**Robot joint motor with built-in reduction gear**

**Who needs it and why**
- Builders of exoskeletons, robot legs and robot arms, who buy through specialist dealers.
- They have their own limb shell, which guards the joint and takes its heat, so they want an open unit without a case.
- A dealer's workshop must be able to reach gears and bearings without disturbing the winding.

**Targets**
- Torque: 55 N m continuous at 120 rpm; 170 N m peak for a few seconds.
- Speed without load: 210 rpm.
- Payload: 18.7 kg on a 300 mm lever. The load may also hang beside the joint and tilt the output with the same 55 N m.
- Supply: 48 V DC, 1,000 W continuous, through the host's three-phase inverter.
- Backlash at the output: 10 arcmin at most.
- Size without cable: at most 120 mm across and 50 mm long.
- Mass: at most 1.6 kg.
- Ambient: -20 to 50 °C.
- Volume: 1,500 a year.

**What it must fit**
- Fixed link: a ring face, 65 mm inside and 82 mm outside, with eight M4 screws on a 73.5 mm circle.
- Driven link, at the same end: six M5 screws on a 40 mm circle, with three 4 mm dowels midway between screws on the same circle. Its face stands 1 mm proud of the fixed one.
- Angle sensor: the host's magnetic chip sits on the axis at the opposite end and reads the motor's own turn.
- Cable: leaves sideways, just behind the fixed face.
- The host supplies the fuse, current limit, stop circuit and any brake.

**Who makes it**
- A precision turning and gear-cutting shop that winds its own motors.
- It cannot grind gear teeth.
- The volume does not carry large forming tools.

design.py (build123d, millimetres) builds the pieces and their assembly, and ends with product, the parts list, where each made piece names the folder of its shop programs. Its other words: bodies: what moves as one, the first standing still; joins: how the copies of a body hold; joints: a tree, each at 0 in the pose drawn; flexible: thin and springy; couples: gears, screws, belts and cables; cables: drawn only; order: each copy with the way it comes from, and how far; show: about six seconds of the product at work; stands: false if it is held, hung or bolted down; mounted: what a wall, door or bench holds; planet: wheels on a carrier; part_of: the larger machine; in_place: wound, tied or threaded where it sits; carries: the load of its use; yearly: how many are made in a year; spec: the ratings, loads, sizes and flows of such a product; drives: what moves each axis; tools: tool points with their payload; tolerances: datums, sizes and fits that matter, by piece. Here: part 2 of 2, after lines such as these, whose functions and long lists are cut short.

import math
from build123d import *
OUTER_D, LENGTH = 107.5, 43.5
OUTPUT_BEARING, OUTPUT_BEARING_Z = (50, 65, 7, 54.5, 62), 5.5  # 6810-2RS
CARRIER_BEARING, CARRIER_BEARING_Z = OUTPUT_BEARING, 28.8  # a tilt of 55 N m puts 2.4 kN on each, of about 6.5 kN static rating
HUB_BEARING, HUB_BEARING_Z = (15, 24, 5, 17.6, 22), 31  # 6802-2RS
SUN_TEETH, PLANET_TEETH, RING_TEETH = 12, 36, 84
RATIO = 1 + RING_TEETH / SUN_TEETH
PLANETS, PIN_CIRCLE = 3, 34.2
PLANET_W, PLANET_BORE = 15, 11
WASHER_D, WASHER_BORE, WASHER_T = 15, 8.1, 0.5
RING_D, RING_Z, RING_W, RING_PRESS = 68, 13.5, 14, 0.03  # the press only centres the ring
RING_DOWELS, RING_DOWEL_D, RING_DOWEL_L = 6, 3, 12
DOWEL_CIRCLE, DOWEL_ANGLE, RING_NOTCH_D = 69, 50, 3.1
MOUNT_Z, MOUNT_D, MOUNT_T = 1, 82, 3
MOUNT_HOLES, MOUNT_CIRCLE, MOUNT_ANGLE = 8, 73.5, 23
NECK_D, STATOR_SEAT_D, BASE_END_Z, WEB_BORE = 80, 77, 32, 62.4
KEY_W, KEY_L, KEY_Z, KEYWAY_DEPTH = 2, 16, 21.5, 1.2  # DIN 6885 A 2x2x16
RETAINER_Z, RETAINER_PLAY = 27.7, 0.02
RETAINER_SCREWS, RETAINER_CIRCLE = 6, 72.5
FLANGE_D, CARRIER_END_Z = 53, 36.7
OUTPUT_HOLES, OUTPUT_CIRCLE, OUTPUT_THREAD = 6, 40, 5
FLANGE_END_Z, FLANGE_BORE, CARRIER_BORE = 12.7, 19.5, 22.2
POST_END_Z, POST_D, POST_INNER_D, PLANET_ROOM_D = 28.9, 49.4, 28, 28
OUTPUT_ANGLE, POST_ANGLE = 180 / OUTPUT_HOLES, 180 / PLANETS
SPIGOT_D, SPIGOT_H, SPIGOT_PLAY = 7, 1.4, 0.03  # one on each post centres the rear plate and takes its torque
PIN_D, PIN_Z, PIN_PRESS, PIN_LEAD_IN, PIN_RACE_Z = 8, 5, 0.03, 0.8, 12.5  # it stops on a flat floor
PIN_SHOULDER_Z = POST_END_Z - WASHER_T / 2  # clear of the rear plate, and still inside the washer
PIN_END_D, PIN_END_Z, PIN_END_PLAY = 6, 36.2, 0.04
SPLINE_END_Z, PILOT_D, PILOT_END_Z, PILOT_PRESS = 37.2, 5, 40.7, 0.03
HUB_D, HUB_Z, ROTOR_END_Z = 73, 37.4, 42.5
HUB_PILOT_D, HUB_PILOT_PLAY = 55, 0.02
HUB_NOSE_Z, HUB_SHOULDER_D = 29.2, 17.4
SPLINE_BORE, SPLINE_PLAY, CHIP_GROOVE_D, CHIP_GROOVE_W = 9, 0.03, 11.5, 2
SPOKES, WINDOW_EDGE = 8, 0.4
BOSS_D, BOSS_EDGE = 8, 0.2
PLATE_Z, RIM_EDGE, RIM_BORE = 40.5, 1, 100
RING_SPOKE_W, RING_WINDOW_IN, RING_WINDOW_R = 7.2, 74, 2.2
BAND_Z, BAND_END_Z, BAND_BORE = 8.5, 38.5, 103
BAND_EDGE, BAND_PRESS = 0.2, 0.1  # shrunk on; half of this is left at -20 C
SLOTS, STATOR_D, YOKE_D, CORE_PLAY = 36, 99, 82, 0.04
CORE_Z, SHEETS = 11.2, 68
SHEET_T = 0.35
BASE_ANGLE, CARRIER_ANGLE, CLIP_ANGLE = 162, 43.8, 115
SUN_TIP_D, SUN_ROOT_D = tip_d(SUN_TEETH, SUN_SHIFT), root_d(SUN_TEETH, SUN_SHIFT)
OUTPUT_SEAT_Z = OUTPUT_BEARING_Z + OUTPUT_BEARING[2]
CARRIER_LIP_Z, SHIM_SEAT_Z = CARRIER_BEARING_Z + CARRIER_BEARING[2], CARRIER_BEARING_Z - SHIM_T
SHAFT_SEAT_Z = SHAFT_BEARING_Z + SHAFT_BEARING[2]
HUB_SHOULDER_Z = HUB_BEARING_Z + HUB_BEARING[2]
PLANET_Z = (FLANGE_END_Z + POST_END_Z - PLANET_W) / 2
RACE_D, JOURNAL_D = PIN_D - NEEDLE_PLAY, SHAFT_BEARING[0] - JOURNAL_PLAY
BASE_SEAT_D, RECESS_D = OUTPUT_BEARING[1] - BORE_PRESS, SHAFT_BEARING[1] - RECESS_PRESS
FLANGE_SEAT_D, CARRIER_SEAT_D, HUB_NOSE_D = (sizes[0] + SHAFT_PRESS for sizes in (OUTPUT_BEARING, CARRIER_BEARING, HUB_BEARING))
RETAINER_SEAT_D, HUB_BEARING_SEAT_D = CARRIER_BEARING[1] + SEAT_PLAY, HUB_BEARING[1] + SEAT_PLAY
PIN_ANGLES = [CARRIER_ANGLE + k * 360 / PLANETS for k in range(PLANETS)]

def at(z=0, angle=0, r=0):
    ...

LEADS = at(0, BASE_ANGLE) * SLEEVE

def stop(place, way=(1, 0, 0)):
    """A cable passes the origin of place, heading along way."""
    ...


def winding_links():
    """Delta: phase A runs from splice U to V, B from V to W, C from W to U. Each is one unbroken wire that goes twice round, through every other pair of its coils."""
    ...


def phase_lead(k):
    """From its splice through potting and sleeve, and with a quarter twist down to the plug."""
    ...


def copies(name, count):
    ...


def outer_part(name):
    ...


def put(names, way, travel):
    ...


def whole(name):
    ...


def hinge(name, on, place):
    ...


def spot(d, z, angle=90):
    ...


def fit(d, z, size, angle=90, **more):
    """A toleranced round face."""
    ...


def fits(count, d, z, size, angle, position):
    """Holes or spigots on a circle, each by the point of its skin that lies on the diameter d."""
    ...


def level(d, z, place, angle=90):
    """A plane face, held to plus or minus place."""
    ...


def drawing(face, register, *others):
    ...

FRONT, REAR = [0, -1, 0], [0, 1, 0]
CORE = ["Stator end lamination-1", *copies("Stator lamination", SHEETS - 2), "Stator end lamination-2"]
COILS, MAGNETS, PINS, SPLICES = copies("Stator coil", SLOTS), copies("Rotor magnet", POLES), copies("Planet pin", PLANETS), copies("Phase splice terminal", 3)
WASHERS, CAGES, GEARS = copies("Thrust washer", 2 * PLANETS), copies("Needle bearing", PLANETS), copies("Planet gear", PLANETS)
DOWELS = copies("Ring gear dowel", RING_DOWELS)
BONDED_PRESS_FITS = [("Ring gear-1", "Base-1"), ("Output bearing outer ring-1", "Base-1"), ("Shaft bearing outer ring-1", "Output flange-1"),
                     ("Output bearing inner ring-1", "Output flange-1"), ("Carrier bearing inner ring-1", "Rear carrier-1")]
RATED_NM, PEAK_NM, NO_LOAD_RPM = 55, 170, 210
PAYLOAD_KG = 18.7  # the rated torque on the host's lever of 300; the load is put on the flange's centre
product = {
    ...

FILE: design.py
    "bodies": {  # needle cages ride with their pins, and balls with their outer rings
        "base": ["Base-1"],
        "output": ["Output flange-1", "Rear carrier-1", *copies("Carrier bolt, thread lock", PLANETS), *PINS, *WASHERS, *CAGES,
                   "Output bearing inner ring-1", "Carrier bearing inner ring-1", *outer_part("Shaft bearing"), *outer_part("Hub bearing")],
        "rotor": ["Rotor hub-1", "Sun gear shaft-1", "Shaft shim-1", "Circlip-1", "Encoder magnet-1", "Rotor ring-1", "Rotor band-1", *MAGNETS,
                  *copies("Rotor screw, thread lock", SPOKES), "Shaft bearing inner ring-1", "Hub bearing inner ring-1"],
        **{f"planet {k + 1}": [gear] for k, gear in enumerate(GEARS)},
    },
    "joins": [
        *([a, b, "glue"] for a, b in zip(CORE, CORE[1:])),
        *([sheet, "Base-1", "glue"] for sheet in CORE[:int((BASE_END_Z - CORE_Z) / SHEET_T)]),
        *([a, b, "glue"] for a, b in zip(COILS, COILS[1:])),  # varnish bonds each coil to its tooth as well as to its neighbours
        # on the ring gear, bearings and pins, glue is retaining compound; bearings and pins get a weak one, for service
        *([ring, seat, how] for ring, seat in BONDED_PRESS_FITS for how in ("press", "glue")),
        *([dowel, "Ring gear-1", "glue"] for dowel in DOWELS),
        ["Carrier bearing outer ring-1", "Bearing retainer-1", "glue"],
        ["Hub bearing outer ring-1", "Rear carrier-1", "glue"], ["Hub bearing inner ring-1", "Rotor hub-1", "press"],
        *([pin, "Output flange-1", "press"] for pin in PINS), *([pin, "Rear carrier-1", "glue"] for pin in PINS),
        ["Sun gear shaft-1", "Rotor hub-1", "press"],  # pressed on its pilot, and its spline is bedded in retaining compound
        ["Circlip-1", "Sun gear shaft-1", "snap"], ["Encoder magnet-1", "Rotor hub-1", "glue"],
        ["Rotor band-1", "Rotor ring-1", "press"],
        *([magnet, seat, "glue"] for magnet in MAGNETS for seat in ("Rotor band-1", "Rotor ring-1")),
        *([splice, "Lead root-1", "glue"] for splice in SPLICES),
        ["Lead sleeve-1", "Lead root-1", "glue"], ["Lead root-1", "Base-1", "glue"],
    ],
    # the rotor's bearings sit in the carrier, but its turn is counted from the base
    "joints": [hinge("output", "base", at()), hinge("rotor", "base", at()),
               *(hinge(f"planet {k + 1}", "output", at(PLANET_Z, a, PIN_CIRCLE / 2)) for k, a in enumerate(PIN_ANGLES))],
    # the rotor drives and the output follows; the motion is stated from the output
    "couples": [{"follows": "rotor", "drive": "output", "ratio": RATIO, "between": ["Sun gear shaft-1", "Planet gear-1"], "planet": True},
                *({"follows": f"planet {k + 1}", "drive": "output", "ratio": -RING_TEETH / PLANET_TEETH, "between": [gear, "Ring gear-1"], "planet": True} for k, gear in enumerate(GEARS))],
    "drives": [{"joint": "output", "by": [CORE[SHEETS // 2], "Rotor band-1"], "rated": RATED_NM, "peak": PEAK_NM, "speed": NO_LOAD_RPM * 6, "brake": False}],
    "tools": [{"on": "Output flange-1", "at": list(at().position), "payload_kg": PAYLOAD_KG}],
    "carries": [{"on": ["Output flange-1"], "newtons": round(9.81 * PAYLOAD_KG)}],
    # Supply: one rail, 48 V from the host's three-phase inverter, 23.3 A rms rated and about 87 A rms at peak torque with warm magnets; its fuse and stop circuit cut that rail.
    # The limb is the heat sink, and the inverter limits current by time (I2t): peak torque is for a few seconds.
    # Motor: plug, three 14 AWG PTFE leads, three splices, delta winding. No brake, fan or board: the host's chip reads the encoder magnet.
    "cables": [*(phase_lead(k) for k in (-1, 0, 1)), *winding_links()],
    "order": [
        put(["Base-1"], REAR, 40),
        # the dowels go in first; in the base, warmed to 90 C, the ring gear turns freely until its notches find them
        put(DOWELS, REAR, 30),
        put(["Ring gear-1"], REAR, 30),
        put(["Stator key-1"], stop(at(0, BASE_ANGLE))[2], 5),
        {"group": "stator", "steps": [*(put([sheet], REAR, 5) for sheet in CORE), *({"put": [coil], "in_place": "wound"} for coil in COILS)]},
        put(["@stator"], REAR, 30),
        *(put([splice], stop(LEADS)[2], 15) for splice in SPLICES),
        put(["Lead sleeve-1"], stop(LEADS)[2], 15),
        {"put": ["Lead root-1"], "in_place": "poured"},
        put(["Phase plug-1"], [0, 0, 1], 10),
        {"group": "carrier", "steps": [
            put(["Output flange-1"], REAR, 30), put(whole("Output bearing"), REAR, 30), put(whole("Shaft bearing"), FRONT, 15), put(PINS, REAR, 25),
            put(WASHERS[:PLANETS], REAR, 25), put(CAGES, REAR, 25), put(GEARS, REAR, 25), put(WASHERS[PLANETS:], REAR, 12)]},
        put(["@carrier"], FRONT, 40),
        put(["Bearing retainer-1"], REAR, 15),
        put(copies("Retainer screw, thread lock", RETAINER_SCREWS), REAR, 15),
        {"group": "rear carrier", "steps": [put(["Rear carrier-1"], REAR, 10), put(whole("Carrier bearing"), FRONT, 10)]},
        # the rear carrier is first tried dry and lifted out again; the end play gives the shim, and only then is it bonded
        put(["Carrier shim-1"], REAR, 15),
        put(["@rear carrier"], REAR, 15),
        put(copies("Carrier bolt, thread lock", PLANETS), REAR, 22),
        {"group": "sun", "steps": [put(["Rotor hub-1"], REAR, 20), put(whole("Hub bearing"), FRONT, 10), put(["Sun gear shaft-1"], FRONT, 15), put(["Encoder magnet-1"], REAR, 5)]},
        {"group": "rotor", "steps": [
            put(["Rotor ring-1"], REAR, 10), put(["Rotor band-1"], FRONT, 10), put(MAGNETS, FRONT, 30),
            put(["@sun"], FRONT, 40), put(copies("Rotor screw, thread lock", SPOKES), REAR, 8)]},
        # The rotor goes in whole, between the centres of a screw press, so the magnets never meet the teeth: a 7 mm rod runs through the shaft bearing
        # into the sun's centre hole, and a cup holds the hub's boss. The rod lets it down against the magnets' pull, and jacks it out for service.
        put(["@rotor"], REAR, 45),
        put(["Shaft shim-1"], FRONT, 6),
        put(["Circlip-1"], FRONT, 6),
    ],
    "show": [{"move": {"output": 120}, "seconds": 2}, {"move": {"output": -60}, "seconds": 2}, {"move": {"output": 360}, "seconds": 3, "steady": True}],
    # The planets keep 0.07 of end float at the least, and the air gap 0.2. Each gear's pitch circle runs within 0.015 of its ground seat.
    "tolerances": {
        "Base": drawing(spot(MOUNT_CIRCLE, MOUNT_Z),
                        fit(BASE_SEAT_D, OUTPUT_SEAT_Z - 2, "JS6"),
                        fit(RING_D, RING_Z + RING_W / 2, "H6", position=0.02), fit(STATOR_SEAT_D, KEY_Z, "h7", position=0.04),
                        *fits(RING_DOWELS, DOWEL_CIRCLE + RING_DOWEL_D, KEY_Z, "H7", DOWEL_ANGLE, 0.04),
                        level(WEB_BORE + 1, OUTPUT_SEAT_Z, 0.03), level(WEB_BORE + 2, RING_Z, 0.05), level(RETAINER_CIRCLE, BASE_END_Z, 0.03)),
        **{name: drawing(spot(YOKE_D, 0), fit(STATOR_SEAT_D + CORE_PLAY, SHEET_T / 2, [0, 0.1]), fit(STATOR_D, SHEET_T / 2, [-0.1, 0], position=0.09))
           for name in ("Stator lamination", "Stator end lamination")},
        "Ring gear": drawing(spot(RING_D - 4, 0), fit(RING_D + RING_PRESS, RING_W / 2, "js5"),
                             *fits(RING_DOWELS, DOWEL_CIRCLE - RING_NOTCH_D, RING_W / 2, "H8", 0, 0.04), level(RING_D - 4, RING_W, 0.05)),
        "Bearing retainer": drawing(spot(RETAINER_CIRCLE, BASE_END_Z, 0),
                                    fit(RING_D - RETAINER_PLAY, BASE_END_Z - 2, "js6"), fit(RETAINER_SEAT_D, CARRIER_BEARING_Z + 2, "JS6", position=0.02),
                                    level(WEB_BORE + 1, SHIM_SEAT_Z, 0.03), level(WEB_BORE + 2, RETAINER_Z, 0.05)),
        "Output flange": drawing(spot(FLANGE_D - 2, 0),
                                 fit(FLANGE_SEAT_D, OUTPUT_SEAT_Z - 2, "h6"),
                                 fit(RECESS_D, SHAFT_SEAT_Z - 2, "JS6", position=0.02),
                                 *fits(PLANETS, PIN_CIRCLE + PIN_D, FLANGE_END_Z - 2, "H6", 0, 0.02),
                                 *fits(PLANETS, OUTPUT_CIRCLE + SPIGOT_D - SPIGOT_PLAY, POST_END_Z + SPIGOT_H / 2, "h8", POST_ANGLE, 0.025),
                                 level(FLANGE_D - 1.5, OUTPUT_BEARING_Z, 0.03), level(PIN_CIRCLE + 5, PIN_Z, 0.05, 0),
                                 level(PIN_CIRCLE + 11, FLANGE_END_Z, 0.03, 0), level(POST_INNER_D + 2, POST_END_Z, 0.03, POST_ANGLE)),
        "Rear carrier": drawing(spot(OUTPUT_CIRCLE, POST_END_Z),
                                fit(CARRIER_SEAT_D, CARRIER_BEARING_Z + 2, "h6"),
                                fit(HUB_BEARING_SEAT_D, HUB_BEARING_Z + 2, "JS6", position=0.03),
                                *fits(PLANETS, PIN_CIRCLE + PIN_END_D, POST_END_Z + 2, "H7", 0, 0.02),
                                *fits(PLANETS, OUTPUT_CIRCLE + SPIGOT_D, POST_END_Z + SPIGOT_H / 2, "H7", POST_ANGLE, 0.02),
                                level(FLANGE_D - 1.5, CARRIER_LIP_Z, 0.03), level(CARRIER_BORE + 1, HUB_BEARING_Z, 0.05), level(OUTPUT_CIRCLE, CARRIER_END_Z, 0.05)),
        "Planet pin": drawing(spot(0, PIN_Z), fit(RACE_D, PLANET_Z + 2, "js5", ra=0.2), fit(PIN_D + PIN_PRESS, PIN_Z + 2, "h5"), fit(PIN_END_D - PIN_END_PLAY, PIN_END_Z - 2, "h6"),
                              level(PIN_D - 1, PIN_SHOULDER_Z, 0.05)),
        "Planet gear": drawing(spot(WASHER_D, 0), fit(PLANET_BORE, PLANET_W / 2, "H6", ra=0.2), level(WASHER_D, PLANET_W, 0.02)),
        "Sun gear shaft": drawing(spot(PILOT_D + 1, SPLINE_END_Z),
                                  fit(JOURNAL_D, SHAFT_SEAT_Z - 2, "h5"), fit(PILOT_D + PILOT_PRESS, SPLINE_END_Z + 2, "h5", position=0.01),
                                  level(SUN_ROOT_D + 1, SHAFT_SEAT_Z, 0.05)),
        "Rotor hub": drawing(spot(HUB_D - 2, PLATE_Z),
                             fit(HUB_NOSE_D, HUB_BEARING_Z + 2, "js6"),
                             fit(PILOT_D, SPLINE_END_Z + 2, "H6", position=0.02), fit(HUB_PILOT_D - HUB_PILOT_PLAY, PLATE_Z + 1, "h7", position=0.04),
                             fit(BOSS_D, LENGTH - 0.6, "h8", position=0.04),
                             level(HUB_SHOULDER_D - 1, HUB_SHOULDER_Z, 0.05), level(SPLINE_BORE - 2, SPLINE_END_Z, 0.05), level(HUB_D - 2, HUB_Z, 0.05)),
        "Rotor ring": drawing(spot(RING_WINDOW_IN - 2, PLATE_Z),
                              fit(HUB_PILOT_D, PLATE_Z + 1, "H7"),
                              fit(BAND_BORE + BAND_PRESS, BAND_END_Z - 2, "js7", position=0.03), fit(RIM_BORE, BAND_END_Z, "H9", position=0.05),
                              level(OUTER_D - 2, BAND_END_Z, 0.03)),
        "Rotor band": drawing(spot(OUTER_D - 2, BAND_END_Z), fit(BAND_BORE, BAND_END_Z - 2, "JS7"), fit(OUTER_D, BAND_END_Z - 2, "js9", position=0.03)),
    },
    "stands": False, "mounted": ["Base-1"], "part_of": "robot limb",
    "spec": {"size": [None, None, OUTER_D], "grams": 1400, "volts": 48, "watts": 1000, "celsius": [-20, 50], "rpm": NO_LOAD_RPM * RATIO,
             "mates": [["Base-1", f"PCD {MOUNT_CIRCLE}"], ["Output flange-1", f"PCD {OUTPUT_CIRCLE}"]],
             "loads": [{"joint": "output", "newton_metres": PEAK_NM}]},
}
